**Kick-off: side-looking synthetic aperture sonar kit**

We build survey instruments to order, one customer at a time, and expect to sell 40 of these kits a year. Our customers run small underwater and surface vehicles and want detailed seabed images. Vehicles differ, so the sonar must move easily from one to another. It must also travel to the quay in its own case.

**Survey**
- Image one side of the track out to 90 m at 1.5 m/s.
- From 10 m above the seabed, coverage starts no farther out than 25 m.
- Separate objects 25 mm apart, both along the track and in range.

**On the vehicle**
- Acoustic parts fit a flank strip 680 mm long and 80 mm high, and stand no more than 35 mm proud of their bracket. Cables may leave at the ends.
- The flank bracket can be tilted. It takes M4 screws in two rows 60 mm apart; we can drill any pitch along the rows.
- Electronics fit a round bay 90 mm in diameter and 530 mm long, fittings included, mating plugs excluded.
- The vehicle gives 24 V nominal (12 to 30 V), Ethernet and a time pulse through one eight-way cable. It switches the power. Consumption: 15 W.
- Sea water to 100 m, IP68.
- The sonar weighs no more than 5 kg in air.

**In transit**
- One person carries the complete packed kit: no more than 15 kg, and no more than 1,100 x 460 x 170 mm closed.
- The carrying handle takes 260 N.
- The closed case is IP67.

**Cost**
Aim for a production cost of €9,000 a kit, with all tooling written off over the first year's 40. Processes and suppliers are open.

**Design reasoning**

**How much array does 1.5 m/s need?**

An echo from 90 m returns after 2 × 90 / 1,500 = 0.12 s, and the vehicle has moved 180 mm by then. Successive pings must join into one long array without a gap. Each receive element counts as a sample halfway between itself and the transmitter, so elements at 29 mm pitch sample every 14.5 mm. I let two elements overlap from ping to ping, to correct for the vehicle's motion.

Amplifiers and converters come in fours. Twelve elements allow 10 × 14.5 = 145 mm a ping, which is too little. Twenty make an array about 616 mm long, and with a 100 mm transmitter that overruns the 680 mm strip. Sixteen allow 14 × 14.5 = 203 mm in a 500 mm housing. I ping 7.5 times a second, which leaves echo time for 100 m and moves the vehicle 200 mm.

At 300 kHz the wavelength is 5 mm. An element 12 mm high gives a beam of 0.886 × 5 / 12 = 0.37 rad, or 21°. Tilted 16° down from 10 m, it covers about 20 to 104 m. A 20 mm element would be more sensitive, but its 12.7° beam, aimed to reach 90 m, starts at 29 m. The transmit plate is 44 mm long and resolves half of that, 22 mm. A chirp 40 kHz wide resolves 1,500 / (2 × 40,000) = 19 mm in range.

**Three units instead of one**

Receiver and transmitter could share one bar. Then a bad transmitter scraps sixteen good hydrophones, and the drive voltage runs beside their signals. I make two modules of one 72 x 31 mm section, each with its own cable. End to end they take 600 mm.

The electronics go into a tube. A square box with a 62 mm inside span and 4 mm walls sees about 0.5 × 1.0 × 62² / 4² = 120 MPa at 100 m, and needs nearly a metre of flat gasket. A tube of 70 mm outside and 62 mm bore sees 2 × 1.0 × 35² / (35² − 31²) = 9 MPa and closes on round seals. In stainless steel it would weigh 1.8 kg more than in aluminium and take the sonar past 5 kg, so tube and caps are 6061-T6, turned and hard anodised. Turning and milling need no tools to write off at 40 a year.

**Keeping water and air out of the modules**

An oil-filled module with a bolted cover can be repaired, but the receiver's would need about a metre of seal. I fill the modules solid and accept that they can't be opened.

Each has a milled aluminium tray with its circuit board inside. A 3 mm laser-cut aluminium screen plate closes it. If the filling gave no support, the plate would span 32 mm and see 0.75 × 1.0 × 32² / 3² = 85 MPa where it is unbroken. The slots for the solder posts raise that locally, so a pressure test must confirm it.

On the plate stands a milled phenolic frame, located by two dowels in the tray. Its notches set the element pitch. Spacing the elements by stacking them against each other would add up sixteen errors; here the pitch comes from one piece. Into the frame go a 4 mm loaded-rubber backing, a thin FR4 lead circuit, the 4.5 mm piezocomposite elements with cork between them, a 0.1 mm copper ground foil and a 2.2 mm phenolic matching layer. That layer is a quarter wave at 2,640 m/s.

Spring contacts would be quicker to fit, but resin can creep into them. The boards are joined by solid posts soldered at both ends. Epoxy then fills tray and frame under vacuum, and polyurethane rubber is cast cold over the sides and front, leaving a 2.8 mm window in front. Turned aluminium sleeves carry the M4 screws' clamping force, so that it doesn't squeeze the rubber.

The transmit plate works at about 530 V peak. I put its tuning coil inside the module, so the cable and plugs see only 96 V.

**All connectors at one end**

Each cap has two radial O-rings of 2 mm cord. After coating, the gap is (63.0 − 59.8) / 2 = 1.6 mm, a squeeze of 20%. Sea pressure pushes the caps onto the tube. The three M3 screws in each only resist pressure from inside: at the vent's 1 bar that is 0.1 × π/4 × 63² = 312 N, or up to 156 N a screw, as two of the three sit opposite each other and can carry it all. Without a vent, a slow leak at depth could leave a pressurised housing on deck.

All three cables enter one cap, so the tube slides off without disturbing a connector. Their ports lie on a 43 mm circle, which leaves 6 to 8 mm between the mated locking rings.

Inside, a milled chassis carries five boards on both faces. Its nose is screwed to a half-round tongue on the connector cap. An O-ring round its end disc carries the far end in the bore. The chassis rails pass heat to the tube over 0.4 mm of air: 15 × 0.0004 / (0.026 × 0.0107) gives about 22 K if all 15 W go that way. A closer fit would run cooler but might jam. Isolated converters take the 12 to 30 V supply. The computer is a bought module on our own carrier board, which saves developing one for 40 kits.

**The case**

A moulded case of our own might need €80,000 of tools, or €2,000 a kit. I buy a watertight polypropylene case, 920 x 350 mm inside, and cut only the foam. Four 20 mm layers are laser-cut and laminated, so each pocket gets its depth from the layers it passes through and nothing needs carving. The modules lie one layer deep and the housing two.

**Assembly and service**

1. Sleeves, dowels, cable and board go into each tray, then the screen plate, frame and acoustic stack.
2. Every channel is tested before the epoxy is poured. After that a fault costs the module.
3. The rubber is cast last.
4. For the housing, the connectors go into their cap, then the chassis, end disc and boards follow in the open.
5. The tube slides over, the blind cap closes it, and the vent port serves for a vacuum test.

For service, the vent plug must come out before any cap screw, because the vent can leave just under 1 bar inside, enough to throw a cap off with 312 N. The service instructions must therefore begin with this step, but neither they nor a warning on the caps are in the model yet, and both are needed before release: unscrew the vent plug slowly, and leave the cap screws alone until it is out. Then the blind cap's three screws and the connector cap's three free the tube, and slots in the cap shoulders take a lever.

**Check against the brief**

- **90 m at 1.5 m/s:** the sampling is met, with 200 mm of travel against 203. Echo strength is to be tested. At 7.5 pings a second only 3 mm is spare, so a faster vehicle must ping faster and accept less range.
- **Coverage from 25 m:** met, 20 m at 16° tilt.
- **25 mm resolution:** not shown yet. The 22 mm along the track and 19 mm in range are ideal figures; weighting and errors in the vehicle's track widen them. Work out by how much, then try two targets 25 mm apart.
- **Flank strip:** met, 600 x 72 x 31 mm of 680 x 80 x 35 mm. The screw rows are 60 mm apart.
- **Round bay:** met, 473 mm long of 530 mm. The host connector's locking sleeve reaches 39 mm from the axis, so it needs 78 mm of the 90 mm.
- **Moving between vehicles:** twelve M4 screws free the modules. What holds the housing in its bay isn't in the model yet and must be drawn.
- **100 m, IP68:** to be tested. There is no anode, so a deep scratch through the coating will corrode and must be touched up.
- **Supply:** the input range is provided for; the 15 W is to be measured. Eight contacts are enough for power (two), 100 Mbit/s Ethernet (four) and the time pulse (two); the pin assignment must still be fixed.
- **Sonar mass:** 4.5 kg estimated, to be weighed.
- **Packed kit:** the size is met, 978 x 411 x 147 mm of 1,100 x 460 x 170 mm. Mass is estimated at 12 kg, to be weighed.
- **Handle at 260 N and case at IP67:** to be tested on the bought case.
- **€9,000:** not costed; parts, labour and the rubber's moulds must be added up before release. The bought case and computer module, the machined metal and the shared module section serve it.

One more weak spot: the tube squeezes the lid foam by 26 of its 49 mm, and the host connector's sleeve by about 30. The closing force needs a trial.

design.py (build123d, millimetres) builds the pieces and their assembly, and ends with product, the parts list, where each made piece names the folder of its shop programs. Part 1 of 2:

FILE: design.py
"""Synthetic aperture sonar kit: receive array, transmitter and electronics housing, packed in a hard case."""

import math
from collections import namedtuple

from build123d import *
from build123d.topology import SkipClean


# ---- Hard case (one bought unit). Depths are measured from the rim.
CASE_L, CASE_W, CASE_R, CASE_WALL = 920, 350, 18, 4  # inside
RIM_Z = 90
FOOT_H = 3
BASE_DEPTH, LID_DEPTH = RIM_Z - FOOT_H, 54
RIM_L, RIM_W, RIM_R, RIM_T = 948, 380, 34, 12
BASE_RIB, LID_RIB, LATCH_LEDGE = 46, 27, 21
BUMPER_OUT, BUMPER_L, BUMPER_W, BUMPER_RAMP = 4, 50, 55, 8
RIM_BLEND, EDGE_R, RIB_BLEND, RIB_NOSE = 6, 1.5, 6, 2  # corners of the rim's outline and its edges; corners and edges of the ribs
RIM_Y, WALL_Y, EAR_Y = RIM_W / 2, CASE_W / 2 + CASE_WALL, 205
STAND_X, STAND_Y = 494, (82, 100, 151, 172)  # the two feet on which the case stands on end
END_RIB_X, END_RIB_Y, RIB_T, LOW_RIB_X, LOW_RIB_H = 484, (64, 77), 5, (319, 446), 6
SEAL_OUT, GASKET_W, GROOVE_DEPTH, GASKET_T, TONGUE = 6.5, 6, 7, 4.8, 3
PADLOCK_D, PADLOCK_Y, PADLOCK_X, GUARD_X, GUARD_W, GUARD_T = 11, -197, 203, 312, 19, 0.8
PIN_D, PIN_PLAY = 4, 0.1
HINGE_Y, HINGE_X, KNUCKLE_R, KNUCKLE_W, KNUCKLE_END, KNUCKLE_GAP = 197, (-363, -148, 148, 363), 6, 11, 21, 0.4
HINGE_L, HINGE_GUSSET = 7 * KNUCKLE_W + 2 * KNUCKLE_END, 10
LID_OPEN = 106
LATCH_X, LATCH_W, LATCH_BAY, LATCH_Y, LATCH_Z, LATCH_OPEN = (-365, -150, 150, 365), 51, 52, -200, 24, 90
LIP_T = 8
PAD_Y, PAD_DROP, PAD_TAB = 183, 33, (61, 46)  # the pad that carries handle and valve: its face, its lower edge, and the tab in the middle
HANDLE_Y, HANDLE_DROP, HANDLE_R, HANDLE_HANG = -191.5, 38, 8, 55
HANDLE_HALF, HANDLE_INNER, HANDLE_REACH, HANDLE_BAR = 105, 68, 49, 21
GRIP_HALF, GRIP_REACH, GRIP_END, GRIP_MIDDLE = 53, 50, (27, 22), (31, 24)  # its oval sections swell toward the middle
GRIP_GROOVE, GRIP_GROOVE_X = 0.6, (6.5, 19.5, 32.5, 48.5)
LUG_X, LUG_W = (80.5, 96), 7.5
VALVE_DROP, VALVE_D, VALVE_H, VALVE_STEM = 40, 24, 10, 12
EGG_X, EGG_Y, EGG_PEAK, EGG_DEPTH = 32, 34, 1, 18  # convoluted foam: periods, peaks behind the rim, valleys
EGG_TIP, EGG_FOOT = 7, 11.4  # radii of a peak
PIN_BORE = PIN_D + PIN_PLAY

# ---- Cut foam, from the floor of the case up
FLOOR_Z = FOOT_H + CASE_WALL
LAYER_T = 20
FOAM_OVER = 1  # cut this much larger than the case, all round
FOAM_TOP = FLOOR_Z + 4 * LAYER_T
SLOT_Y, SLOT_W, SLOT_ENDS = -72, 17, (-365, 395)
STEP_X, STEP_Y = (391, 409), (-67, -49)  # the transmit cable climbs out of its slot through a square step
SYRINGE_X, SYRINGE_Y, SYRINGE_Z, SYRINGE_D = 349, -3, FOAM_TOP - 15, 31
SYRINGE_POCKET = (29, 134)

# ---- Acoustic modules: origin in the middle of the back face, the cable leaves toward -x
RX_L, TX_L, MODULE_W, BEVEL_W, BEVEL_H, MODULE_DRAFT = 500, 100, 72, 11, 10, 1
MODULE_H = 31
RX_X, TX_X, MODULE_Y, MODULE_Z = -53, 262, -74, FOAM_TOP - LAYER_T
RX_HOLE_PITCH, TX_HOLE_PITCH, HOLE_ROWS, RECESS_D = 125, 62, 60, 8
SLEEVE_H, SLEEVE_SEAT, SLEEVE_PLAY, SLEEVE_BORE = 12, 6.5, 0.1, 4.5  # ISO 273 medium for M4; of the tray's alloy, bonded with epoxy
SKIN, FLANGE_T, FLANGE_R = 1.5, 3, 3
TRAY_INSET, TRAY_W, TRAY_H, TRAY_R, TRAY_WALL, CAVITY_R = 9, 46, 14, 5, 7, 4.5
CAVITY_W = TRAY_W - 2 * TRAY_WALL
SCREEN_T, SCREEN_LIP, SCREEN_HOLE = 3, 1, 3  # 85 MPa at 100 m depth; the lip keys the core into the polyurethane
SCREEN_SCREW_Y, RX_SCREEN_PITCH, TX_SCREEN_PITCH = (TRAY_W - TRAY_WALL) / 2, 116, 36
CABLE_D, CABLE_Z = 8, 8.5
CABLE_HOLE = 8.5
FERRULE_D, FERRULE_L, FERRULE_GAP = 10, 6, 1  # it lies in the potting, which holds it against pull and sea pressure
FILL_D, FILL_Y, TX_FILL_X = 4, 11, 15  # two holes lead the potting into the tray, and a gate at each end leads it into the nest
DOWEL_D, DOWEL_L, DOWEL_IN, DOWEL_SEAT, DOWEL_DRILL, DOWEL_DRILL_DEPTH = 3, 16, 6, 2.98, 2.8, 7.5  # ISO 2338
SCREEN_DOWEL_HOLE, FRAME_DOWEL_HOLE = 3.2, 3.1
ELEMENTS, ELEMENT_PITCH, ELEMENT_W, ELEMENT_T = 16, 29, 12, 4.5  # 300 kHz, a beam 21 degrees high
SEPARATOR_T, SEPARATOR_W, NOTCH_W = 1.5, 16, 1.6  # each stands in two notches of the frame, which set the pitch
ELEMENT_L = ELEMENT_PITCH - NOTCH_W
RX_APERTURE, TX_APERTURE = ELEMENTS * ELEMENT_PITCH - NOTCH_W, 44
BACKING_T, LEAD_T, FOIL_T, MATCHING_T = 4, 0.4, 0.1, 2.2
RX_MARGIN, TX_MARGIN, STACK_R, STACK_PLAY = 4, 7, 2, 0.1  # the strips reach past the end elements
FRAME_W, FRAME_T, FRAME_END, FRAME_R, FRAME_LEAD_IN, EAR_D = 32, 10, 4, 3, 0.5, 8
RX_FOIL_LEG, TX_FOIL_LEG = 2.1, 5  # from the end element to the foil's ground leg; the projector's live electrode keeps 4.4 from the leg's pad
FOIL_TAIL_W, FOIL_R = 6, 0.5  # the potting passes on both sides of the tail
BACKING_Z = TRAY_H + SCREEN_T
LEAD_Z = BACKING_Z + BACKING_T
ELEMENT_Z = LEAD_Z + LEAD_T
FOIL_Z = ELEMENT_Z + ELEMENT_T
MATCHING_Z = FOIL_Z + FOIL_T
# Beside the elements, each lead circuit has ears that are soldered to the posts of board stackers; it goes in one way round only
LEAD_Y, LEAD_EAR, LEAD_EAR_R, LEAD_SLOT = 10, (15, 12), 1, (17, 7)  # ear: length and reach; the slot keeps the screen plate 3 from the live post
LEAD_BAY, LEAD_BAY_R = (19, 13), 3  # the frame's bay round an ear, open to the iron and then to the potting: length and reach
STRIP_PITCH, STRIP_WAYS, POST_W, POST_TAIL, POST_HOLE = 2.54, 5, 0.64, 2.3, 1  # 0.1 inch board stackers
COIL_X, COIL_D, COIL_H, COIL_BORE = 24, 18, 10.6, 3.1  # P18/11 pot core
PCB_T, PCB_HOLE, PCB_R = 1.6, 2.7, 2
BOSS_D, BOSS_H = 6, 6.5  # their bare tops earth tray and screen to the board
STACKER_Z = BOSS_H + PCB_T
STACKER_H = LEAD_Z - STACKER_Z
PREAMP_L, PREAMP_W, PREAMP_X = 436, 30, 12
PREAMP_SCREWS = [(-202 + 100 * k, 0) for k in range(5)]
PREAMP_CABLE = [(-216 + 2.8 * k, 0) for k in range(4)]  # four rows of five solder holes for the cable's cores
TUNING_L, TUNING_W, TUNING_X, TUNING_SCREWS = 38, 28, -6, [(-8, 0), (14.5, 0)]
TUNING_CABLE, TUNING_COIL = [(-14, -7), (-14, 7), (-14, 0)], [(16, -7), (16, 7)]  # solder holes: live, return, screen; the coil's two leads
M25_TAP, M25_DRILL, M25_HEAD = 2.5, 2.05, 4.5
M3_TAP, M3_DRILL, M3_CLEAR, M3_SINK = 3, 2.5, 3.4, 6.9
SCREEN_TAP_DEPTH, SCREEN_DRILL_DEPTH, BOSS_TAP_DEPTH, BOSS_DRILL_DEPTH = 5, 6.5, 4.1, 4.9

RX_MOUNTS = [(RX_HOLE_PITCH * (k - 1.5), s * HOLE_ROWS / 2) for s in (-1, 1) for k in range(4)]
TX_MOUNTS = [(TX_HOLE_PITCH * (k - 0.5), s * HOLE_ROWS / 2) for s in (-1, 1) for k in range(2)]
RX_SCREEN_SCREWS = [(RX_SCREEN_PITCH * (k - 2), s * SCREEN_SCREW_Y) for s in (-1, 1) for k in range(5)]
TX_SCREEN_SCREWS = [(TX_SCREEN_PITCH * (k - 0.5), s * SCREEN_SCREW_Y) for s in (-1, 1) for k in range(2)]
ELEMENT_X = [ELEMENT_PITCH * (k - (ELEMENTS - 1) / 2) for k in range(ELEMENTS)]
RX_LEADS = [(x, LEAD_Y) for x in ELEMENT_X[1::4]]  # one stacker for four elements
STRIP_X = [STRIP_PITCH * (k - (STRIP_WAYS - 1) / 2) for k in range(STRIP_WAYS)]

Module = namedtuple("Module", "length aperture strip_l foil_leg mounts screws dowels fills leads posts elements element_l separators board_x board_size board_screws")
RX = Module(RX_L, RX_APERTURE, RX_APERTURE + 2 * RX_MARGIN, RX_FOIL_LEG, RX_MOUNTS, RX_SCREEN_SCREWS, [(s * 7 * ELEMENT_PITCH, -s * SCREEN_SCREW_Y) for s in (-1, 1)],
            [(s * ELEMENT_X[-1], s * FILL_Y) for s in (-1, 1)], RX_LEADS, STRIP_X, ELEMENT_X, ELEMENT_L, [ELEMENT_PITCH * (k - ELEMENTS / 2) for k in range(ELEMENTS + 1)],
            PREAMP_X, (PREAMP_L, PREAMP_W), PREAMP_SCREWS)
TX = Module(TX_L, TX_APERTURE, TX_APERTURE + 2 * TX_MARGIN, TX_FOIL_LEG, TX_MOUNTS, TX_SCREEN_SCREWS, [(0, -s * SCREEN_SCREW_Y) for s in (-1, 1)],
            [(s * TX_FILL_X, s * FILL_Y) for s in (-1, 1)], [(0, LEAD_Y)], [STRIP_X[0], STRIP_X[-1]], [0], TX_APERTURE, [s * (TX_APERTURE + NOTCH_W) / 2 for s in (-1, 1)],
            TUNING_X, (TUNING_L, TUNING_W), TUNING_SCREWS)

# ---- Plugs: along z from the cable's end
BOOT_D, BOOT_TIP_D, BOOT_TAPER, BOOT_L = 28, 10, 34, 64
SHELL_D, SHELL_IN, SHELL_NECK, NUT_D, NUT_L, NOSE_D, NOSE_L = 21, 30, 5, 30, 20, 15, 8
RX_PLUG_AT, RX_PLUG_TURN = (-66, 123, FOAM_TOP + NUT_D / 2), -6.5
TX_PLUG_D, TX_COLLAR_D, TX_PLUG_L, DUST_CAP_D, DUST_CAP_L = 15, 20, 31, 18, 34
DUST_CAP_BORE = 14.5
CONTACT_D, CONTACT_L = 2.4, 13  # the contacts stand on a circle of half the body's diameter
TX_PLUG_IN, TX_PLUG_FRONT, TX_CONTACTS = 16, 39, 3  # how far the cable reaches into it, its face, and live, return and screen
TX_COLLAR_Z = (11, 19)  # threaded M20 x 1.5 for the socket's locking sleeve
TX_PLUG_AT, TX_PLUG_TURN = (157, 121.5, FOAM_TOP + TX_COLLAR_D / 2), 193
MARKER_AT, MARKER_TURN, MARKER_D, MARKER_L = (-362, -71, FOAM_TOP + 5.5), 152, 11, 54

# ---- Electronics housing: along x, origin in the middle of the tube
HOUSING_X, HOUSING_Y = 22.5, 63
TUBE_D, TUBE_L, CAP_FLANGE, SEAM = 70, 410, 7.5, 0.4
HOUSING_Z = FLOOR_Z + 2 * LAYER_T + TUBE_D / 2
# Tube and caps are hard anodised with their seal lands, grooves and wetted threads, which are tapped 0.08 oversize for it: no bare alloy meets the sea.
# They are drawn as machined; half of the coat grows outward
ANODISE_T = 0.04
TUBE_BORE, MOUTH_BORE, MOUTH_PLAY = 62, 64, 0.2
SEAL_BORE, SEAL_SPIGOT, RING_ROOT = 63 + ANODISE_T, 62.88 - ANODISE_T, 59.8 - ANODISE_T  # 63 H8/d8 once coated
MOUTH_L, LEAD_IN, LAND_L, SPIGOT_L = 8, 1.4, 22, 21
RING_BORE, RING_CORD, RING_GROOVE, RING_Z = 59, 2, 2.7, (12, 16.7)  # squeezed 20% once coated
CAP_SCREW_Z, CAP_SCREW_ANGLES, CAP_TAP_DEPTH, CAP_DRILL_DEPTH = 5.5, (0, 180, 270), 6, 7
PRY_SLOT, PRY_H, PRY_DEPTH, PRY_ANGLE = (11, 8), 2, 2.8, 25  # two opposed slots in each cap's shoulder, to lever it out
CAP_RECESS_D, CAP_RECESS_DEPTH = 50, 11
UNF_1_2, UNF_7_16, M10_FINE = (12.7, 1.27, 11.5), (11.11, 1.27, 9.9), (10, 1, 9)  # major, pitch, tap drill
PORT_R, BLIND_PORT_R, PORT_DEPTH, STUD_L = 21.5, 18, 15, 12
PORTS = {"host": (98, UNF_1_2), "receive": (226, UNF_1_2), "transmit": (334, UNF_1_2)}  # 6 to 8 between the three locking rings when mated
BLIND_PORTS = {"vent": (10, M10_FINE), "spare": (95, UNF_7_16)}
LARGE_HEX, SMALL_HEX, VENT_HEX, HEX_H, PLUG_H, VENT_DOME = 22, 19, 17, 6, 9, (11, 3)
LARGE_RING, SMALL_RING, PORT_CORD, PORT_GROOVE = 14, 12, 1.5, 1.15
RED_SLEEVE_D, RED_SLEEVE_L, HOST_BODY_D = 35, 33, 16
TX_SOCKET_L, TX_BEAD, TX_SLEEVE_D, TX_SLEEVE_L, TX_SLEEVE_LIP = 18, (18, 3), 25, 31, 3  # the sleeve is captive behind the bead
LAP_D, LAP_L, LAP_PLAY, LAP_GUIDE, LAP_LEAD_IN = 28, 18, 0.1, 3, 0.5  # the connector cap's half-round tongue, on which the chassis lies
LAP_SCREW_Y, LAP_TAP_DEPTH, LAP_DRILL_DEPTH = 7, 7.5, 9  # tapped after anodising, so that the nose screws earth the cap
CHASSIS_D, CHASSIS_L, CHASSIS_H, WEB_T = 61.2, 360, 16, 3  # the rails follow the bore and pass their heat over 0.4 of air
CHASSIS_NOSE, CHASSIS_END, NOTCH_L, RELIEF_L, POCKET_W, POCKET_R = 28, 10, 23, 30, 51, 4.5
CHASSIS_SCREW_Y, CHASSIS_TAP_DEPTH, CHASSIS_DRILL_DEPTH = 12, 7, 8.5
CHASSIS_X = -TUBE_L / 2 + SPIGOT_L + CHASSIS_L / 2
DISC_T, DISC_EDGE, DISC_VENT_D, DISC_VENTS = 6, 0.5, 10, (24, 36)  # air reaches the desiccant through four holes
DISC_RING_BORE, DISC_RING_ROOT = 58, 58.6  # a greased O-ring, squeezed 15%, carries the chassis' far end in the tube
PROBE, PROBE_DROP = (8, 5, 4), 27.5  # a leak probe by each cap, 1 above the bottom of the bore
BAY_PITCH, BAY_L, BAY_W, BAY_HOLES, LUG_TAP_DEPTH = 108, 102, 50, (94, 43), 6
BAY_X = [10 + BAY_PITCH * (k - 1) for k in range(3)]
WIRE_SLOT_X, WIRE_SLOT = (BAY_X[1] + BAY_X[2]) / 2, (10, 32)
BAY_SCREWS = [(i * BAY_HOLES[0] / 2, j * BAY_HOLES[1] / 2) for i in (-1, 1) for j in (-1, 1)]
DOUBLE_BAY_SCREWS = [(x + s * BAY_PITCH / 2, y) for s in (-1, 1) for x, y in BAY_SCREWS]
CHASSIS_LUGS = [(bay + x, y) for bay in BAY_X for x, y in BAY_SCREWS]
COMPUTE_L, COMPUTE_W, COMPUTE_T, COMPUTE_GAP, COMPUTE_CHIP = 55, 40, 1.2, 1.5, (15, 2.4)  # Raspberry Pi CM4
COMPUTE_SCREWS, COMPUTE_ROWS = [(i * 24, j * 16.5) for i in (-1, 1) for j in (-1, 1)], 34
COMPUTE_OFFSET = 2.5  # of its two connectors from the middle
COMPUTE_PAD_T = 2  # squeezed 30%
TRANSFORMER_AT, TRANSFORMER = (22, 0), (17, 17, 13)  # RM6 core
SACHET = (36, 24, 9)

# Keyed sockets on the boards: x and y on the board
SOCKETS = {
    "computer": {"host": (-38, 0), "supply": (40, -11), "timing": (39, 6)},
    "timing": {"computer": (-39, 6), "acquisition": (37, -7.5), "transmit": (37, 10.5)},
    "power": {"host": (-33, 7), "five volts": (-37, -12.5), "transmit": (-37, -3)},
    "acquisition": {"array": (-100, 8.5), "leak": (-99, -11), "timing": (91, 7)},
    "transmit": {"timing": (-38, -9), "supply": (-38, 3), "output": (41, -9), "leak": (45, 4)},
}
SOCKET_H = 4
INPUT_PEG_X, INPUT_PEG_D = -0.35, 3  # the Micro-Fit socket's locating peg, from its middle

UP = (Align.CENTER, Align.CENTER, Align.MIN)
DOWN = (Align.CENTER, Align.CENTER, Align.MAX)


def polar(radius, angle):
    return radius * math.cos(math.radians(angle)), radius * math.sin(math.radians(angle))


def outline(points, plane=Plane.XY):
    """A closed polygon as a face on that plane. A point's third value is the radius of that corner."""
    face = Face(Wire.make_polygon([(*p[:2], 0) for p in points]))
    for x, y, radius in [p for p in points if len(p) == 3]:
        face = face.fillet_2d(radius, [face.vertices().sort_by_distance((x, y, 0))[0]])
    return plane * face


def turned(points):
    """The solid of revolution about z of a profile of (radius, z) points."""
    return Solid.revolve(outline(points, Plane.XZ), 360, Axis.Z)


def across(points, x, width):
    """A (y, z) profile, width thick and centred on x."""
    return Solid.extrude(outline(points, Plane.YZ.offset(x - width / 2)), (width, 0, 0))


def rod(x, y, z, d, length):
    """A cylinder along x, centred on that point."""
    return Solid.make_cylinder(d / 2, length, Plane((x - length / 2, y, z), z_dir=(1, 0, 0)))


def drill_hole(d, depth, tap=0, tap_depth=0):
    """A hole from z = 0 down, with the drill's point, and its thread at the major diameter."""
    thread = [(d / 2, -tap_depth), (tap / 2, -tap_depth), (tap / 2, 0)] if tap else [(d / 2, 0)]
    return turned([(0, 0), (0, -depth - 0.3 * d), (d / 2, -depth), *thread])


def sunk_hole(depth):
    """A clearance hole for ISO 10642 M3, from z = 0 down."""
    return turned([(0, 0), (0, -depth), (M3_CLEAR / 2, -depth), (M3_CLEAR / 2, (M3_CLEAR - M3_SINK) / 2), (M3_SINK / 2, 0)])


# ================================================================ Hard case


def seal_band(width):
    with BuildSketch() as band:
        for out, mode in ((SEAL_OUT + width / 2, Mode.ADD), (SEAL_OUT - width / 2, Mode.SUBTRACT)):
            RectangleRounded(CASE_L + 2 * out, CASE_W + 2 * out, CASE_R + out, mode=mode)
    return band.sketch


def rim_sketch(ears=()):
    """The rim, with a bumper at each corner and two feet on the left end. ears: x at the rim, at the front edge, and back again."""
    x, y, ramp = RIM_L / 2, RIM_W / 2, BUMPER_RAMP / 2
    corner = [(x, y - BUMPER_W - ramp), (x + BUMPER_OUT, y - BUMPER_W + ramp), (x + BUMPER_OUT, y + BUMPER_OUT, RIM_R + BUMPER_OUT),
              (x - BUMPER_L + ramp, y + BUMPER_OUT), (x - BUMPER_L - ramp, y)]
    half = corner + [(-px, *rest) for px, *rest in reversed(corner)]
    with BuildSketch() as rim:
        add(outline(half + [(px, -py, *radius) for px, py, *radius in reversed(half)]))
        for s in (-1, 1):
            a, b, c, d = STAND_Y
            add(outline([(2 - x, s * a), (-STAND_X, s * b), (-STAND_X, s * c), (2 - x, s * d)][::-s]))
            for a, b, c, d in ears:
                add(outline([(s * a, 2 - y), (s * b, -EAR_Y), (s * c, -EAR_Y), (s * d, 2 - y)][::s]))
        for amount in (RIM_BLEND, -2 * RIM_BLEND, RIM_BLEND):
            offset(amount=amount)
    return rim.sketch


def wall_rib(profile):
    """A rib on the front wall, with a rounded nose. profile: (y, z) points from the rim to its toe."""
    toe = profile[-1][1]
    with BuildPart() as rib:
        add(across([(2 - WALL_Y, 0), *profile, (2 - WALL_Y, toe)], 0, RIB_T))
        sides = rib.edges().group_by(Axis.X)
        fillet([e for e in sides[0] + sides[-1] if 0 < e.center().Z < toe and e.center().Y < -WALL_Y], RIB_NOSE)
    return rib.part


def case_shell(depth, rib_depth, is_base):
    """What base and lid have in common, with the rim on z = 0 and the tub above it."""
    inner, outer, toe = LATCH_X[2], LATCH_X[3], depth - 2 * CASE_WALL
    first = (inner, inner) if is_base else (inner - LATCH_BAY / 2 - 21, inner - LATCH_BAY / 2 - 3)  # only the lid's ear reaches past the inner latch
    ears = [(*first, PADLOCK_X + 14, PADLOCK_X + 29), (GUARD_X - 33, GUARD_X - 14, outer + 67, outer + 84)]
    foot, runout = -WALL_Y - LOW_RIB_H, (-WALL_Y - 1, toe)
    latch_rib = wall_rib([(2 * EDGE_R - EAR_Y, 0), (-EAR_Y, LIP_T + 2, RIB_BLEND), (-EAR_Y, rib_depth, RIB_BLEND), (foot, rib_depth + 13, RIB_BLEND), runout])
    low_rib = wall_rib([(foot, 0), (foot, toe - 13, RIB_BLEND), runout])
    with BuildPart() as shell:
        extrude(rim_sketch(ears), amount=LIP_T)
        fillet(shell.edges().group_by(Axis.Z)[0], EDGE_R)
        extrude(Pos(0, 0, LIP_T) * rim_sketch(), amount=RIM_T - LIP_T)
        fillet(shell.edges().group_by(Axis.Z)[-1], EDGE_R)
        with Locations(*[(x, -RIM_Y, 0) for x in LATCH_X]):  # a bay for each latch
            Box(LATCH_BAY, EAR_Y - RIM_Y, LIP_T, align=(Align.CENTER, Align.MAX, Align.MIN), mode=Mode.SUBTRACT)
        with BuildSketch():
            RectangleRounded(CASE_L + 2 * CASE_WALL, CASE_W + 2 * CASE_WALL, CASE_R + CASE_WALL)
        extrude(amount=depth)
        fillet(shell.edges().group_by(Axis.Z)[-1], 2 * CASE_WALL)
        with Locations(*[(x + s * (LATCH_BAY + RIB_T) / 2, 0) for x in LATCH_X for s in (-1, 1)]):
            add(latch_rib)
        with Locations(*[(s * x, 0) for s in (-1, 1) for x in LOW_RIB_X]):
            add(low_rib)
        with BuildSketch():  # pairs of ribs on both ends
            with Locations(*[(i * (END_RIB_X - 12), j * y) for i in (-1, 1) for j in (-1, 1) for y in END_RIB_Y]):
                SlotOverall(24, RIB_T)
        extrude(amount=LATCH_LEDGE)
        # Knuckles. Behind them the two shells meet on faces at half the opening angle
        stop_y, stop_z = polar(14, LID_OPEN / 2)
        leaf = [(WALL_Y - 1, 0), (HINGE_Y, 0), (HINGE_Y + stop_y, stop_z), (RIM_Y, LATCH_LEDGE), (WALL_Y - 1, LATCH_LEDGE)]
        edges = [-HINGE_L / 2, *[KNUCKLE_W * (k - 3.5) for k in range(8)], HINGE_L / 2]
        spans = [(x + (a + b) / 2, b - a, k % 2 != is_base) for x in HINGE_X for k, (a, b) in enumerate(zip(edges, edges[1:]))]
        add([across(leaf, x, HINGE_L) for x in HINGE_X])
        add([rod(x, HINGE_Y, 0, 2 * KNUCKLE_R, w - KNUCKLE_GAP) for x, w, own in spans if own])
        add([rod(x, HINGE_Y, 0, 2 * KNUCKLE_R + 1, w + KNUCKLE_GAP) for x, w, own in spans if not own], mode=Mode.SUBTRACT)
        add([rod(x, HINGE_Y, 0, PIN_D if is_base else PIN_BORE, HINGE_L + 2) for x in HINGE_X], mode=Mode.SUBTRACT)
        side = -1 if is_base else 1  # the mould forms the bore through a window in one half of each knuckle
        with Locations(*[(x + KNUCKLE_W * (k - 4 + side * math.copysign(0.25, x)), HINGE_Y, 0) for x in HINGE_X for k in range(9) if k % 2 != is_base]):
            Box(KNUCKLE_W / 2, PIN_D - 0.4, KNUCKLE_R, align=DOWN, mode=Mode.SUBTRACT)
        with BuildSketch():
            RectangleRounded(CASE_L, CASE_W, CASE_R)
        extrude(amount=depth - CASE_WALL, mode=Mode.SUBTRACT)
        with Locations(*[(s * x, PADLOCK_Y) for s in (-1, 1) for x in (PADLOCK_X, GUARD_X)]):
            Cylinder(PADLOCK_D / 2, 2 * LIP_T, align=UP, mode=Mode.SUBTRACT)
        with Locations(*[(s * GUARD_X, 0) for s in (-1, 1)]):  # the guards lie flush
            add(guard_blank(), mode=Mode.SUBTRACT)
    return shell.part


def make_case_base():
    """Origin in the middle of the rim."""
    with BuildPart() as base:
        add(case_shell(BASE_DEPTH, BASE_RIB, True).mirror(Plane.XY))
        extrude(seal_band(TONGUE), amount=TONGUE, dir=(0, 0, 1))
        # The latches hook under a lip whose face is square to their pull
        catch = [(-RIM_Y - 1, -LIP_T - 0.4), (-RIM_Y, -LIP_T), (5 - RIM_Y, 2 - LIP_T), (5 - RIM_Y, -26), (-RIM_Y - 1, -26)]
        add([across(catch, x, LATCH_BAY) for x in LATCH_X], mode=Mode.SUBTRACT)
        top = PIN_D / 2 + 0.5  # a gusset at each end of a hinge, under its pin
        gussets = [[(x, RIM_Y - 2), (x + s * (HINGE_GUSSET + 2), RIM_Y - 2), (x, HINGE_Y + KNUCKLE_R)] for s in (-1, 1) for x in [x + s * HINGE_L / 2 for x in HINGE_X]]
        add([Solid.extrude(outline(gusset, Plane.XY.offset(-top)), (0, 0, top - RIM_T)) for gusset in gussets])
        (tab_x, tab_drop), rib_x, foot = PAD_TAB, LATCH_X[2] - LATCH_BAY / 2 - RIB_T, HANDLE_DROP + 24
        pad = [(rib_x, -RIM_T), (rib_x, -PAD_DROP), (HANDLE_HALF, -PAD_DROP), (HANDLE_HALF, -foot), (HANDLE_INNER, -foot), (HANDLE_INNER, -PAD_DROP),
               (tab_x + 3, -PAD_DROP), (tab_x - 3, -tab_drop)]
        extrude(outline(pad + [(-x, z) for x, z in reversed(pad)], Plane.XZ.offset(WALL_Y)), PAD_Y - WALL_Y, dir=(0, -1, 0))
        lug = [(1 - PAD_Y, HANDLE_R - HANDLE_DROP), (HANDLE_Y, HANDLE_R - HANDLE_DROP), (HANDLE_Y, -HANDLE_R - HANDLE_DROP), (1 - PAD_Y, -HANDLE_R - HANDLE_DROP)]
        lugs = [s * x for s in (-1, 1) for x in LUG_X]
        add([solid for x in lugs for solid in (across(lug, x, LUG_W), rod(x, HANDLE_Y, -HANDLE_DROP, 2 * HANDLE_R, LUG_W))])
        with Locations(*[(x - math.copysign(LUG_W / 2, x), HANDLE_Y, -HANDLE_DROP) for x in lugs]):  # a window shows the pin
            Box(LUG_W, PIN_D + 1, HANDLE_R, align=UP, mode=Mode.SUBTRACT)
        add(rod(0, HANDLE_Y, -HANDLE_DROP, PIN_D, 2 * HANDLE_HALF), mode=Mode.SUBTRACT)
        with Locations(Plane((0, -PAD_Y, -VALVE_DROP), z_dir=(0, 1, 0))):
            Cylinder(VALVE_D / 2, PAD_Y - WALL_Y, align=UP)
            Cylinder(VALVE_D / 2 + 6, 2, align=UP, mode=Mode.SUBTRACT)
            Cylinder(VALVE_STEM / 2, PAD_Y - CASE_W / 2, align=UP, mode=Mode.SUBTRACT)
        with BuildSketch(Plane.XY.offset(-BASE_DEPTH)):  # feet
            with GridLocations(LATCH_X[3], CASE_W - 60, 3, 2):
                RectangleRounded(70, 24, 6)
        extrude(amount=-FOOT_H)
    return base.part


def make_case_lid():
    """Origin in the middle of the rim."""
    with BuildPart() as lid:
        add(case_shell(LID_DEPTH, LID_RIB, False))
        with Locations(*[(x, -RIM_Y, 0) for x in LATCH_X]):  # ledges on which the open latches stop
            Box(LATCH_BAY, RIM_Y - WALL_Y, LATCH_LEDGE, align=(Align.CENTER, Align.MIN, Align.MIN))
        extrude(seal_band(GASKET_W), amount=GROOVE_DEPTH, dir=(0, 0, 1), mode=Mode.SUBTRACT)
        add([rod(x, LATCH_Y, LATCH_Z, PIN_D, LATCH_BAY + 2 * RIB_T) for x in LATCH_X], mode=Mode.SUBTRACT)
        with BuildSketch(Plane.XY.offset(LID_DEPTH)):  # stiffening ribs
            with GridLocations(0, 110, 1, 3):
                RectangleRounded(CASE_L - 80, 40, 10)
        extrude(amount=FOOT_H)
    return lid.part


def make_lid_gasket():
    with BuildPart() as gasket:
        extrude(seal_band(GASKET_W), amount=GASKET_T)
        extrude(seal_band(TONGUE / 2), amount=0.4, mode=Mode.SUBTRACT)  # the line on which the tongue beds
    return gasket.part


def make_lid_foam():
    """Convoluted foam: peaks in staggered rows, their tips on z = 0."""
    columns, rows = round(CASE_L / EGG_X), round(CASE_W / EGG_Y)
    with BuildPart() as peak:  # the waves are round-tipped cones
        with BuildSketch(Plane.XZ):
            with BuildLine():
                tip = CenterArc((0, EGG_TIP), EGG_TIP, -90, 70)
                Polyline(tip @ 1, (EGG_FOOT, EGG_DEPTH), (0, EGG_DEPTH), (0, 0))
            make_face()
        revolve(axis=Axis.Z)
    peaks = [Pos(i * EGG_X / 2, j * EGG_Y / 2) * peak.solid() for i in range(-columns, columns + 1) for j in range(-rows, rows + 1) if (i + j) % 2]
    with BuildPart() as offcut:
        Box(CASE_L + 4 * EGG_X, CASE_W + 4 * EGG_Y, 4 * LID_DEPTH)
        with BuildSketch(Plane.XY.offset(-EGG_PEAK)):
            RectangleRounded(CASE_L, CASE_W, CASE_R)
        extrude(amount=LID_DEPTH - CASE_WALL, mode=Mode.SUBTRACT)
    with BuildPart() as sheet:
        with Locations((0, 0, EGG_DEPTH)):
            Box(CASE_L + 2 * EGG_X, CASE_W + 2 * EGG_Y, LID_DEPTH, align=UP)
    with SkipClean():
        return sheet.part.fuse(*peaks).cut(offcut.part)


def guard_blank():
    with BuildPart() as guard:
        with Locations((0, -EAR_Y, 0)):
            Box(GUARD_W, EAR_Y - RIM_Y, LIP_T, align=(Align.CENTER, Align.MIN, Align.MIN))
        with Locations((0, GUARD_T - EAR_Y, GUARD_T)):
            Box(GUARD_W, EAR_Y - RIM_Y, LIP_T - 2 * GUARD_T, align=(Align.CENTER, Align.MIN, Align.MIN), mode=Mode.SUBTRACT)
    return guard.part


def make_padlock_guard():
    with BuildPart() as guard:
        add(guard_blank())
        fillet(guard.edges().filter_by(Axis.X).group_by(Axis.Y)[0], 1.5 * GUARD_T)
        with Locations((0, PADLOCK_Y)):
            Cylinder(PADLOCK_D / 2, LIP_T, align=UP, mode=Mode.SUBTRACT)
    return guard.part


def make_latch():
    """Origin on its pin; it points to -y, with its hook toward -z. The heel is the open stop, the rib the shut one."""
    heel, rib = LATCH_LEDGE - LATCH_Z, LATCH_Y + RIM_Y
    profile = [(13, heel), (13, 1, 2), (0, 5), (-44, 6, 1), (-45, 4, 1), (-33, -13.5, 1), (-30.8, -13.5, 0.6), (-32.6, -9), (-32.6, 0, 1),
               (-27, 0, 1), (-27, -3, 1.2), (-24.5, -3, 1.2), (-24.5, 0, 1), (-19, 0, 1), (-18.5, rib, 1.2), (-15.5, rib, 1.2), (-15, -1, 1), (-1, -5), (0, heel)]
    with BuildPart() as latch:
        add([across(profile, 0, LATCH_W), rod(0, 0, 0, 10, LATCH_W)])
        add(across([(-16, 0), (-16, rib + 0.5), (-13.5, rib + 2), (-11, 0)], 0, 2.5))  # a nib stiffens the rib
        add(rod(0, 0, 0, PIN_BORE, LATCH_W), mode=Mode.SUBTRACT)
    return latch.part


def grip(inset=0):
    with BuildPart() as part:
        for x, (width, thickness) in ((-GRIP_HALF, GRIP_END), (0, GRIP_MIDDLE), (GRIP_HALF, GRIP_END)):
            with BuildSketch(Plane.YZ.offset(x)):
                with Locations((width / 2 - GRIP_REACH, 0)):
                    SlotOverall(width - 2 * inset, thickness - 2 * inset)
        loft()
    return part.part


def make_handle():
    """Origin on its pins; it points to -y, as when the case is carried."""
    r, far, stop = HANDLE_R, HANDLE_REACH, -PAD_Y - HANDLE_Y
    arm = [(HANDLE_INNER, r + 1), (HANDLE_HALF, r + 1), (HANDLE_HALF, 15 - far, 3), (HANDLE_INNER - 2, -far, 50), (GRIP_HALF - 2, -far),
           (GRIP_HALF - 2, HANDLE_BAR - far), (HANDLE_INNER, HANDLE_BAR - far, 9)]
    side = [(stop, 0), (stop, r, 3), (-far, r, 3), (-far, -stop, 3), (-2 * r, -stop), (0, -r), (r, -r, r - 0.5)]
    middle, width = (HANDLE_INNER + HANDLE_HALF) / 2, HANDLE_HALF - HANDLE_INNER
    with BuildPart() as grooves:
        with Locations(*[(s * x, -GRIP_REACH, 0) for s in (-1, 1) for x in GRIP_GROOVE_X]):
            Box(GRIP_GROOVE, 2 * GRIP_REACH, 2 * GRIP_REACH)
        add(grip(GRIP_GROOVE), mode=Mode.SUBTRACT)
    with BuildPart() as handle:
        extrude(outline(arm, Plane.XY.offset(-stop)), stop + r, dir=(0, 0, 1))
        fillet([e for e in handle.edges().group_by(Axis.Z)[-1] if e.center().X > GRIP_HALF - 2 and e.center().Y < 0], EDGE_R)
        add(across(side, 0, 4 * HANDLE_HALF), mode=Mode.INTERSECT)
        with Locations(*[(x, 0, 0) for x in LUG_X]):  # room for the lugs
            Box(LUG_W + 0.6, 2 * r + 8, 4 * r, mode=Mode.SUBTRACT)
        with BuildSketch(Plane.XY.offset(4 - r)):  # a cored slot behind each lug, and one beside the grip
            for x, start, end in ((LUG_X[1], r, 32), (LUG_X[0], r, 39), (HANDLE_INNER - 8, 32, 44)):
                with Locations((x, -start)):
                    RectangleRounded(LUG_W, end - start, EDGE_R, align=(Align.CENTER, Align.MAX))
        extrude(amount=2 * r, mode=Mode.SUBTRACT)
        add(rod(middle, 0, 0, PIN_BORE, width), mode=Mode.SUBTRACT)
        mirror(about=Plane.YZ)
        add(grip())
        add(grooves.part, mode=Mode.SUBTRACT)
    return handle.part


def make_pressure_valve():
    with BuildPart() as valve:
        Cylinder(VALVE_D / 2, VALVE_H, align=UP)
        chamfer(valve.edges().group_by(Axis.Z)[-1], 1)
        with PolarLocations(VALVE_D / 2 + 0.3, 20):
            Cylinder(0.8, VALVE_H, align=UP, mode=Mode.SUBTRACT)
        Cylinder(VALVE_STEM / 2, PAD_Y - 2 - CASE_W / 2, align=DOWN)
    return valve.part


def make_pin(length):
    with BuildPart() as pin:
        add(rod(0, 0, 0, PIN_D, length))
        chamfer(pin.edges().filter_by(GeomType.CIRCLE), 0.4)
    return pin.part


# ================================================================ Cut foam and syringe


def foam_layer(thickness, pockets=()):
    """pockets: x and y limits of the rectangles that are cut through it."""
    with BuildPart() as layer:
        with BuildSketch():
            RectangleRounded(CASE_L + 2 * FOAM_OVER, CASE_W + 2 * FOAM_OVER, CASE_R + FOAM_OVER)
            for x0, x1, y0, y1 in pockets:
                with Locations(((x0 + x1) / 2, (y0 + y1) / 2)):
                    Rectangle(x1 - x0, y1 - y0, mode=Mode.SUBTRACT)
        extrude(amount=thickness)
    return layer.part


def deep_pockets():
    left, right = HOUSING_X - TUBE_L / 2 - CAP_FLANGE, HOUSING_X + TUBE_L / 2 + CAP_FLANGE
    y, (w, length) = HOUSING_Y, SYRINGE_POCKET
    return [(left - 7, right + 7, y - TUBE_D / 2, y + TUBE_D / 2), (left - 39, left, y - 26, y + 33),
            (SYRINGE_X - w / 2, SYRINGE_X + w / 2, SYRINGE_Y - 1, SYRINGE_Y - 1 + length)]


def make_foam_bottom_layer():
    return foam_layer(LAYER_T)


def make_foam_middle_layer():
    return foam_layer(LAYER_T, deep_pockets())


def make_foam_top_layer():
    near, far = MODULE_Y - MODULE_W / 2 - 0.5, MODULE_Y + MODULE_W / 2 + 0.5
    modules = [(x - length / 2 - 1, x + length / 2 + 1, near, far) for x, length in ((RX_X, RX_L), (TX_X, TX_L))]
    slots = [(x0, x1, SLOT_Y - SLOT_W / 2, SLOT_Y + SLOT_W / 2) for x0, x1 in ((SLOT_ENDS[0], RX_X), (TX_X, SLOT_ENDS[1]))]
    fittings = [(HOUSING_X - 266, HOUSING_X, HOUSING_Y - 5, HOUSING_Y + 24), (HOUSING_X, HOUSING_X + 250, HOUSING_Y - 6, HOUSING_Y + 7)]
    return foam_layer(LAYER_T, deep_pockets() + modules + slots + [(*STEP_X, *STEP_Y)] + fittings)


def make_syringe_barrel():
    r = SYRINGE_D / 2
    with BuildPart() as barrel:
        add(turned([(r - 1.5, 46), (r, 46), (r, 94), (r - 4, 98), (4, 99), (3, 118), (1, 118), (1, 96), (r - 1.5, 92)]))
    return barrel.part


def make_syringe_plunger():
    with BuildPart() as plunger:
        Cylinder(12.5, 7, align=UP)
        with PolarLocations(12.7, 24):
            Cylinder(0.6, 7, align=UP, mode=Mode.SUBTRACT)
        Box(22, 2, 42, align=UP)
        Box(2, 22, 42, align=UP)
        with Locations((0, 0, 42)):
            Cylinder(SYRINGE_D / 2 - 1.5, 12, align=UP)
    return plunger.part


def make_syringe_cap():
    with BuildPart() as cap:
        add(turned([(4, 99), (10, 99), (9.5, 124), (0, 124), (0, 118), (3, 118)]))
        fillet(cap.edges().group_by(Axis.Z)[-1], 3)
    return cap.part


# ================================================================ Acoustic modules


def flange_sketch(length):
    with BuildSketch() as flange:
        RectangleRounded(length - 2 * SKIN, MODULE_W - 2 * SKIN, FLANGE_R)
    return flange.sketch


def wall_sketch(length, out=0):
    with BuildSketch() as wall:
        RectangleRounded(length - 2 * TRAY_INSET + 2 * out, TRAY_W + 2 * out, TRAY_R + out)
    return wall.sketch


def cavity_sketch(length):
    with BuildSketch() as cavity:
        RectangleRounded(length - 2 * TRAY_INSET - 2 * TRAY_WALL, CAVITY_W, CAVITY_R)
    return cavity.sketch


def stack_sketch(m, out=0):
    with BuildSketch() as stack:
        RectangleRounded(m.strip_l + 2 * out, ELEMENT_W + 2 * out, STACK_R + out)
    return stack.sketch


def lead_sketch(m):
    """The lead circuit's outline, with an ear for each stacker."""
    with BuildSketch() as lead:
        add(stack_sketch(m))
        with Locations(*[(x, 0) for x, _ in m.leads]):
            RectangleRounded(*LEAD_EAR, LEAD_EAR_R, align=(Align.CENTER, Align.MIN))
        roots = [(x + s * LEAD_EAR[0] / 2, ELEMENT_W / 2) for x, _ in m.leads for s in (-1, 1)]
        fillet([lead.vertices().sort_by_distance(root)[0] for root in roots], LEAD_EAR_R)
    return lead.sketch


def frame_sketch(m):
    """The frame's outline, with an ear for each dowel."""
    with BuildSketch() as frame:
        RectangleRounded(m.strip_l + 2 * FRAME_END, FRAME_W, FRAME_R)
        with Locations(*[(x, y / 2) for x, y in m.dowels]):
            SlotCenterToCenter(SCREEN_SCREW_Y, EAR_D, rotation=90)
        roots = [(x + s * EAR_D / 2, math.copysign(FRAME_W / 2, y)) for x, y in m.dowels for s in (-1, 1)]
        fillet([frame.vertices().sort_by_distance(root)[0] for root in roots], FRAME_R)
    return frame.sketch


def module_core(m):
    """All that stands in the mould when the polyurethane is cast: potted, and so one solid."""
    with BuildPart() as core:
        extrude(flange_sketch(m.length), amount=FLANGE_T)
        extrude(wall_sketch(m.length), amount=TRAY_H)
        extrude(Pos(0, 0, TRAY_H) * wall_sketch(m.length, SCREEN_LIP), amount=SCREEN_T)
        extrude(Pos(0, 0, BACKING_Z) * frame_sketch(m), amount=FRAME_T)
        extrude(Pos(0, 0, MATCHING_Z) * stack_sketch(m), amount=MATCHING_T)
        with Locations(*[(x, y, BACKING_Z) for x, y in m.screws]):
            Cylinder(M25_HEAD / 2, M25_TAP, align=UP)
        with Locations(*m.mounts):
            Cylinder(RECESS_D / 2, SLEEVE_H, align=UP)
    return core.part


def module_block(length):
    shoulder = MODULE_H - BEVEL_H
    lean = shoulder * math.tan(math.radians(MODULE_DRAFT))
    with BuildPart() as block:
        for z, inset in ((0, 0), (shoulder, lean), (MODULE_H, BEVEL_W)):
            with BuildSketch(Plane.XY.offset(z)):
                Rectangle(length - 2 * inset, MODULE_W - 2 * inset)
        loft(ruled=True)
    return block.part


def cable_way(length, reach=0):
    """The cable's room between the tray and the module's end."""
    return rod((TRAY_INSET - length - reach) / 2, 0, CABLE_Z, CABLE_D, TRAY_INSET + reach)


def module_body(m):
    with BuildPart() as body:
        add(module_block(m.length))
        add(module_core(m), mode=Mode.SUBTRACT)
        with Locations(*[(x, y, SLEEVE_H) for x, y in m.mounts]):
            Cylinder(RECESS_D / 2, MODULE_H, align=UP, mode=Mode.SUBTRACT)
        add(cable_way(m.length), mode=Mode.SUBTRACT)
    return body.part


def make_receiver_body():
    return module_body(RX)


def make_transmitter_body():
    return module_body(TX)


def bosses(m):
    return [(m.board_x + x, y) for x, y in m.board_screws]


def gates(m):
    return [(s * m.strip_l / 2, 0) for s in (-1, 1)]


def posts(m, origin_x=0):
    return [(x + post - origin_x, y) for x, y in m.leads for post in m.posts]


def cable_hole(m):
    return rod(TRAY_INSET + TRAY_WALL / 2 - m.length / 2, 0, CABLE_Z, CABLE_HOLE, TRAY_WALL)


def tray(m):
    with BuildPart() as part:
        extrude(flange_sketch(m.length), amount=FLANGE_T)
        extrude(wall_sketch(m.length), amount=TRAY_H)
        extrude(Pos(0, 0, FLANGE_T) * cavity_sketch(m.length), amount=TRAY_H, mode=Mode.SUBTRACT)
        for x, y in bosses(m):
            with Locations((x, y)):
                Cylinder(BOSS_D / 2, BOSS_H, align=UP)
            add(Pos(x, y, BOSS_H) * drill_hole(M25_DRILL, BOSS_DRILL_DEPTH, M25_TAP, BOSS_TAP_DEPTH), mode=Mode.SUBTRACT)
        with Locations(*m.mounts):
            Cylinder(SLEEVE_SEAT / 2, FLANGE_T, align=UP, mode=Mode.SUBTRACT)
        with Locations(*[(x, y, TRAY_H) for x, y in m.screws]):
            add(drill_hole(M25_DRILL, SCREEN_DRILL_DEPTH, M25_TAP, SCREEN_TAP_DEPTH), mode=Mode.SUBTRACT)
        with Locations(*[(x, y, TRAY_H) for x, y in m.dowels]):
            add(drill_hole(DOWEL_DRILL, DOWEL_DRILL_DEPTH, DOWEL_SEAT, DOWEL_IN), mode=Mode.SUBTRACT)
        add(cable_hole(m), mode=Mode.SUBTRACT)
    return part.part


def make_receiver_tray():
    return tray(RX)


def make_transmitter_tray():
    return tray(TX)


def make_mounting_sleeve():
    seat, bore, r = (SLEEVE_SEAT - SLEEVE_PLAY) / 2, SLEEVE_BORE / 2, RECESS_D / 2
    with BuildPart() as sleeve:
        add(turned([(bore, 0), (seat - 0.3, 0), (seat, 0.5), (seat, FLANGE_T), (r, FLANGE_T), (r, SLEEVE_H), (bore, SLEEVE_H)]))
    return sleeve.part


def lead_slots(leads):
    with BuildSketch() as slots:
        with Locations(*leads):
            SlotOverall(*LEAD_SLOT)
    return slots.sketch


def screen_plate(m):
    with BuildPart() as plate:
        extrude(wall_sketch(m.length, SCREEN_LIP), amount=SCREEN_T)
        for places, d in ((m.screws, SCREEN_HOLE), (m.dowels, SCREEN_DOWEL_HOLE), (m.fills, FILL_D)):
            with Locations(*places):
                Hole(d / 2)
        extrude(lead_slots(m.leads), amount=SCREEN_T, mode=Mode.SUBTRACT)
    return plate.part


def make_receiver_screen():
    return screen_plate(RX)


def make_transmitter_screen():
    return screen_plate(TX)


def stack_sheet(m, thickness):
    with BuildPart() as sheet:
        extrude(stack_sketch(m), amount=thickness)
    return sheet.part


def make_receiver_backing():
    return stack_sheet(RX, BACKING_T)


def make_transmitter_backing():
    return stack_sheet(TX, BACKING_T)


def lead_circuit(m):
    with BuildPart() as circuit:
        extrude(lead_sketch(m), amount=LEAD_T)
        with Locations(*posts(m)):
            Hole(POST_HOLE / 2)
    return circuit.part


def make_receiver_lead_circuit():
    return lead_circuit(RX)


def make_transmitter_lead_circuit():
    return lead_circuit(TX)


def make_receiver_matching_layer():
    return stack_sheet(RX, MATCHING_T)


def make_transmitter_matching_layer():
    return stack_sheet(TX, MATCHING_T)

def ground_foil(m):
    """It lies on the elements, on z = 0; a narrow tail at the cable's end goes down to the lead circuit."""
    leg = -m.aperture / 2 - m.foil_leg
    profile = [(0, 0), (0, FOIL_T), (leg - FOIL_T, FOIL_T), (leg - FOIL_T, -ELEMENT_T), (leg, -ELEMENT_T), (leg, 0)]
    with BuildPart() as foil:
        extrude(outline(profile, Plane.XZ), amount=FOIL_TAIL_W / 2, both=True)
        for x, z, radius in ((leg, 0, FOIL_R), (leg - FOIL_T, FOIL_T, FOIL_R + FOIL_T)):
            fillet(foil.edges().sort_by_distance((x, 0, z))[0], radius)
        Box(m.aperture, ELEMENT_W, FOIL_T, align=UP)
    return foil.part


def make_receiver_ground_foil():
    return ground_foil(RX)


def make_transmitter_ground_foil():
    return ground_foil(TX)


def edge_frame(m):
    """The nest of the acoustic stack. It stands on the tray's dowels; its opening takes the strips, its notches the separators.
    Its bays join the nest to the tray, and its gates open the nest's two ends, past the matching layer."""
    with BuildPart() as frame:
        extrude(frame_sketch(m), amount=FRAME_T)
        extrude(stack_sketch(m, STACK_PLAY), amount=FRAME_T, mode=Mode.SUBTRACT)
        chamfer(frame.faces().sort_by(Axis.Z)[-1].inner_wires()[0].edges(), FRAME_LEAD_IN)
        with BuildSketch(Plane.XY.offset(ELEMENT_Z - BACKING_Z)):
            with Locations(*[(x, 0) for x in m.separators]):
                SlotCenterToCenter(SEPARATOR_W + 2 * STACK_PLAY, NOTCH_W, rotation=90)
        extrude(amount=FRAME_T, mode=Mode.SUBTRACT)
        with BuildSketch():
            with Locations(*[(x, 0) for x, _ in m.leads]):
                RectangleRounded(*LEAD_BAY, LEAD_BAY_R, align=(Align.CENTER, Align.MIN))
        extrude(amount=FRAME_T, mode=Mode.SUBTRACT)
        for places, d in ((m.dowels, FRAME_DOWEL_HOLE), (m.fills + gates(m), FILL_D)):
            with Locations(*places):
                Hole(d / 2)
    return frame.part


def make_receiver_frame():
    return edge_frame(RX)


def make_transmitter_frame():
    return edge_frame(TX)


def make_block(length, width, thickness):
    with BuildPart() as block:
        Box(length, width, thickness, align=UP)
    return block.part


def make_element_separator():
    return make_block(ELEMENT_T, SEPARATOR_W, SEPARATOR_T)


def make_dowel():
    with BuildPart() as dowel:
        Cylinder(DOWEL_D / 2, DOWEL_L, align=UP)
        chamfer(dowel.edges().filter_by(GeomType.CIRCLE), 0.3)
    return dowel.part


def separator_places(m):
    return [Pos(x - SEPARATOR_T / 2, 0, ELEMENT_Z + ELEMENT_T / 2) * Rot(0, 90, 0) for x in m.separators]


def make_stacker(m):
    """Solid posts in two insulators, which stand between two boards. Each post is soldered through both, so no spring contact lies in the potting."""
    with BuildPart() as stacker:
        with Locations(*[(x, 0, -POST_TAIL) for x in m.posts]):
            Box(POST_W, POST_W, STACKER_H + 2 * POST_TAIL, align=UP)
        ends = stacker.edges().group_by(Axis.Z)
        chamfer(ends[0] + ends[-1], 0.2)
        with Locations((0, 0, 0), (0, 0, STACKER_H - STRIP_PITCH)):
            Box(STRIP_WAYS * STRIP_PITCH, STRIP_PITCH, STRIP_PITCH, align=UP)
    return stacker.part


def make_sleeve(outer, bore, length):
    with BuildPart() as sleeve:
        Cylinder(outer / 2, length, align=UP)
        Hole(bore / 2)
    return sleeve.part


def make_tuning_coil():
    return make_sleeve(COIL_D, COIL_BORE, COIL_H)


def circuit_board(length, width, holes):
    with BuildPart() as board:
        with BuildSketch():
            RectangleRounded(length, width, PCB_R)
            with Locations(*holes):
                Circle(PCB_HOLE / 2, mode=Mode.SUBTRACT)
        extrude(amount=PCB_T)
    return board.part


def module_board(m):
    with BuildPart() as board:
        add(circuit_board(*m.board_size, m.board_screws))
        with Locations(*posts(m, m.board_x)):
            Hole(POST_HOLE / 2)
    return board.part


def make_preamplifier_board():
    return module_board(RX)


def make_tuning_board():
    return module_board(TX)


def ferrule_x(m):
    return TRAY_INSET + TRAY_WALL + FERRULE_GAP - m.length / 2


def potting(m, *others):
    """Thin epoxy, poured under vacuum up to the top of the frame. It fills the tray, the gap round the cable and the whole nest:
    bays, end pockets, notches and the play round the strips. No air is left at an electrode or a conductor."""
    with BuildPart() as resin:
        extrude(Pos(0, 0, BACKING_Z) * frame_sketch(m), amount=FRAME_T)  # the nest, less what lies in it
        add(Pos(0, 0, BACKING_Z) * edge_frame(m), mode=Mode.SUBTRACT)
        with Locations(*m.dowels):
            Hole(FRAME_DOWEL_HOLE / 2, MODULE_H)
        for z, sketch, thickness in ((BACKING_Z, stack_sketch(m), BACKING_T), (LEAD_Z, lead_sketch(m), LEAD_T), (MATCHING_Z, stack_sketch(m), MATCHING_T)):
            extrude(Pos(0, 0, z) * sketch, amount=thickness, mode=Mode.SUBTRACT)
        with Locations(*[(x, 0, ELEMENT_Z) for x in m.elements]):
            Box(m.element_l, ELEMENT_W, ELEMENT_T, align=UP, mode=Mode.SUBTRACT)
        separator = make_element_separator()
        add([Pos(0, 0, FOIL_Z) * ground_foil(m), *[at * separator for at in separator_places(m)]], mode=Mode.SUBTRACT)
        extrude(Pos(0, 0, TRAY_H) * lead_slots(m.leads), amount=SCREEN_T)  # the ways through the screen plate
        with Locations(*[(x, y, TRAY_H) for x, y in m.fills]):
            Cylinder(FILL_D / 2, SCREEN_T, align=UP)
        extrude(Pos(0, 0, FLANGE_T) * cavity_sketch(m.length), amount=TRAY_H - FLANGE_T)  # the tray, less what lies in it
        add(cable_hole(m))
        add(rod(ferrule_x(m) - TRAY_WALL / 2, 0, CABLE_Z, CABLE_D, TRAY_WALL + 2 * FERRULE_L), mode=Mode.SUBTRACT)
        add(rod(ferrule_x(m) + FERRULE_L / 2, 0, CABLE_Z, FERRULE_D, FERRULE_L), mode=Mode.SUBTRACT)
        add([Pos(m.board_x, 0, BOSS_H) * circuit_board(*m.board_size, m.board_screws), *others], mode=Mode.SUBTRACT)
        with Locations(*bosses(m)):
            Cylinder(BOSS_D / 2, BOSS_H, align=UP, mode=Mode.SUBTRACT)
        with Locations(*[(x, y, BOSS_H) for x, y in bosses(m)]):
            Cylinder(M25_HEAD / 2, PCB_T + M25_TAP, align=UP, mode=Mode.SUBTRACT)
        with Locations(*[(x, y, STACKER_Z) for x, y in m.leads]):
            add(make_stacker(m), mode=Mode.SUBTRACT)
    return resin.part


def make_receiver_potting():
    return potting(RX)


def make_transmitter_potting():
    return potting(TX, Pos(COIL_X, 0, FLANGE_T) * make_tuning_coil())


# ================================================================ Plugs


def make_receive_plug():
    rear, neck, front = BOOT_L - SHELL_IN, BOOT_L + SHELL_NECK, BOOT_L + SHELL_NECK + NUT_L
    with BuildPart() as shell:
        add(turned([(0, rear + 8), (CABLE_D / 2, rear + 8), (CABLE_D / 2, rear), (NOSE_D / 2, rear), (SHELL_D / 2, rear + 6), (SHELL_D / 2, rear + 14),
                    (SHELL_D / 2 - 1, rear + 14), (SHELL_D / 2 - 1, rear + 18), (SHELL_D / 2, rear + 18), (SHELL_D / 2, neck),
                    (NOSE_D / 2, neck), (NOSE_D / 2, neck + 3), (NOSE_D / 2 + 2, neck + 3), (NOSE_D / 2 + 2, neck + 6), (NOSE_D / 2, neck + 6),
                    (NOSE_D / 2, front + NOSE_L), (NOSE_D / 2 - 1, front + NOSE_L), (NOSE_D / 2 - 1, front), (0, front)]))
    return shell.part


def make_coupling_nut():
    neck = BOOT_L + SHELL_NECK
    with BuildPart() as nut:
        add(turned([(NOSE_D / 2 + 0.1, neck), (NUT_D / 2 - 2, neck), (NUT_D / 2, neck + 2), (NUT_D / 2, neck + NUT_L - 1), (NUT_D / 2 - 1, neck + NUT_L),
                    (10, neck + NUT_L), (10, neck + 3), (NOSE_D / 2 + 0.1, neck + 3)]))
        with Locations((0, 0, neck + 2)):
            with PolarLocations(NUT_D / 2, 30, 6):
                Box(0.8, 0.8, NUT_L - 7, align=UP, mode=Mode.SUBTRACT)
    return nut.part


def boot_outside():
    return turned([(0, 0), (BOOT_TIP_D / 2, 0), (BOOT_D / 2, BOOT_TAPER), (BOOT_D / 2, BOOT_L - 1), (BOOT_D / 2 - 1, BOOT_L), (0, BOOT_L)])


def make_plug_boot():
    with BuildPart() as boot:
        add(boot_outside())
        add(make_receive_plug(), mode=Mode.SUBTRACT)
        Cylinder(CABLE_D / 2, BOOT_L - SHELL_IN + 8, align=UP, mode=Mode.SUBTRACT)
    return boot.part


def make_transmit_plug():
    """Bought on its cable: the maker moulds it in polyurethane, which fuses with the jacket. The cable's free end goes into the transmitter unspliced."""
    r, collar, (rear, front) = TX_PLUG_D / 2, TX_COLLAR_D / 2, TX_COLLAR_Z
    with BuildPart() as plug:
        add(turned([(0, TX_PLUG_IN), (CABLE_D / 2, TX_PLUG_IN), (CABLE_D / 2, 0), (CABLE_D / 2 + 0.7, 0), (r - 1, rear - 1), (collar - 1, rear), (collar, rear + 1),
                    (collar, front - 1), (collar - 1, front), (r, front), (r, TX_PLUG_FRONT), (0, TX_PLUG_FRONT)]))
        with Locations((0, 0, TX_PLUG_FRONT)):  # contact pins
            with PolarLocations(TX_PLUG_D / 4, TX_CONTACTS, angular_range=300):
                Cylinder(CONTACT_D / 2, CONTACT_L, align=UP)
    return plug.part


def make_dust_cap():
    with BuildPart() as cap:
        with Locations((0, 0, TX_PLUG_L)):
            Cylinder(DUST_CAP_D / 2, DUST_CAP_L, align=UP)
        fillet(cap.edges().group_by(Axis.Z)[-1], 4)
        with Locations((0, 0, TX_PLUG_L)):
            Cylinder(DUST_CAP_BORE / 2, DUST_CAP_L - 4, align=UP, mode=Mode.SUBTRACT)
    return cap.part


# ================================================================ Electronics housing


def radial(angle, radius, z):
    """A place on the side of a piece that is round about z; its own z points outward."""
    return Rot(0, 0, angle) * Pos(radius, 0, z) * Rot(0, 90, 0)


def make_pressure_tube():
    """Along z from 0. Each mouth is wider than its seal land, so that the rings pass the screw holes untouched;
    a second lead-in takes the end disc's ring into the bore."""
    end = [(TUBE_BORE / 2, LAND_L + LEAD_IN), (SEAL_BORE / 2, LAND_L), (SEAL_BORE / 2, MOUTH_L + 0.5 + LEAD_IN), (MOUTH_BORE / 2, MOUTH_L + 0.5),
           (MOUTH_BORE / 2, SEAM), (MOUTH_BORE / 2 + SEAM, 0), (TUBE_D / 2 - SEAM, 0), (TUBE_D / 2, SEAM)]
    with BuildPart() as tube:
        add(turned(end + [(r, TUBE_L - z) for r, z in reversed(end)]))
        with Locations(*[radial(a, TUBE_D / 2, z) for a in CAP_SCREW_ANGLES for z in (CAP_SCREW_Z, TUBE_L - CAP_SCREW_Z)]):
            add(sunk_hole(5), mode=Mode.SUBTRACT)
    return tube.part


def pry_places(angle):
    """The middles of two opposed pry slots."""
    return [Rot(0, 0, angle + turn) * Pos(TUBE_D / 2 - PRY_DEPTH + PRY_SLOT[1] / 2, 0) for turn in (0, 180)]


def cap_blank(pry_angle):
    """The shoulder lies on z = 0, the spigot above it."""
    r, pilot, land, root = TUBE_D / 2, (MOUTH_BORE - MOUTH_PLAY) / 2, SEAL_SPIGOT / 2, RING_ROOT / 2
    grooves = [p for z in RING_Z for p in ((land, z), (root, z), (root, z + RING_GROOVE), (land, z + RING_GROOVE))]
    with BuildPart() as cap:
        add(turned([(0, -CAP_FLANGE), (r - 1, -CAP_FLANGE), (r, 1 - CAP_FLANGE), (r, -SEAM), (r - SEAM, 0), (pilot, 0), (pilot, MOUTH_L),
                    (land, MOUTH_L + LEAD_IN), *grooves, (land, SPIGOT_L - 0.7), (land - 0.4, SPIGOT_L), (0, SPIGOT_L)]))
        with Locations(*[radial(a, pilot, CAP_SCREW_Z) for a in CAP_SCREW_ANGLES]):
            add(drill_hole(M3_DRILL, CAP_DRILL_DEPTH, M3_TAP, CAP_TAP_DEPTH), mode=Mode.SUBTRACT)
        with BuildSketch():
            with Locations(*pry_places(pry_angle)):
                SlotOverall(*PRY_SLOT, rotation=90)
        extrude(amount=-PRY_H, mode=Mode.SUBTRACT)
    return cap.part
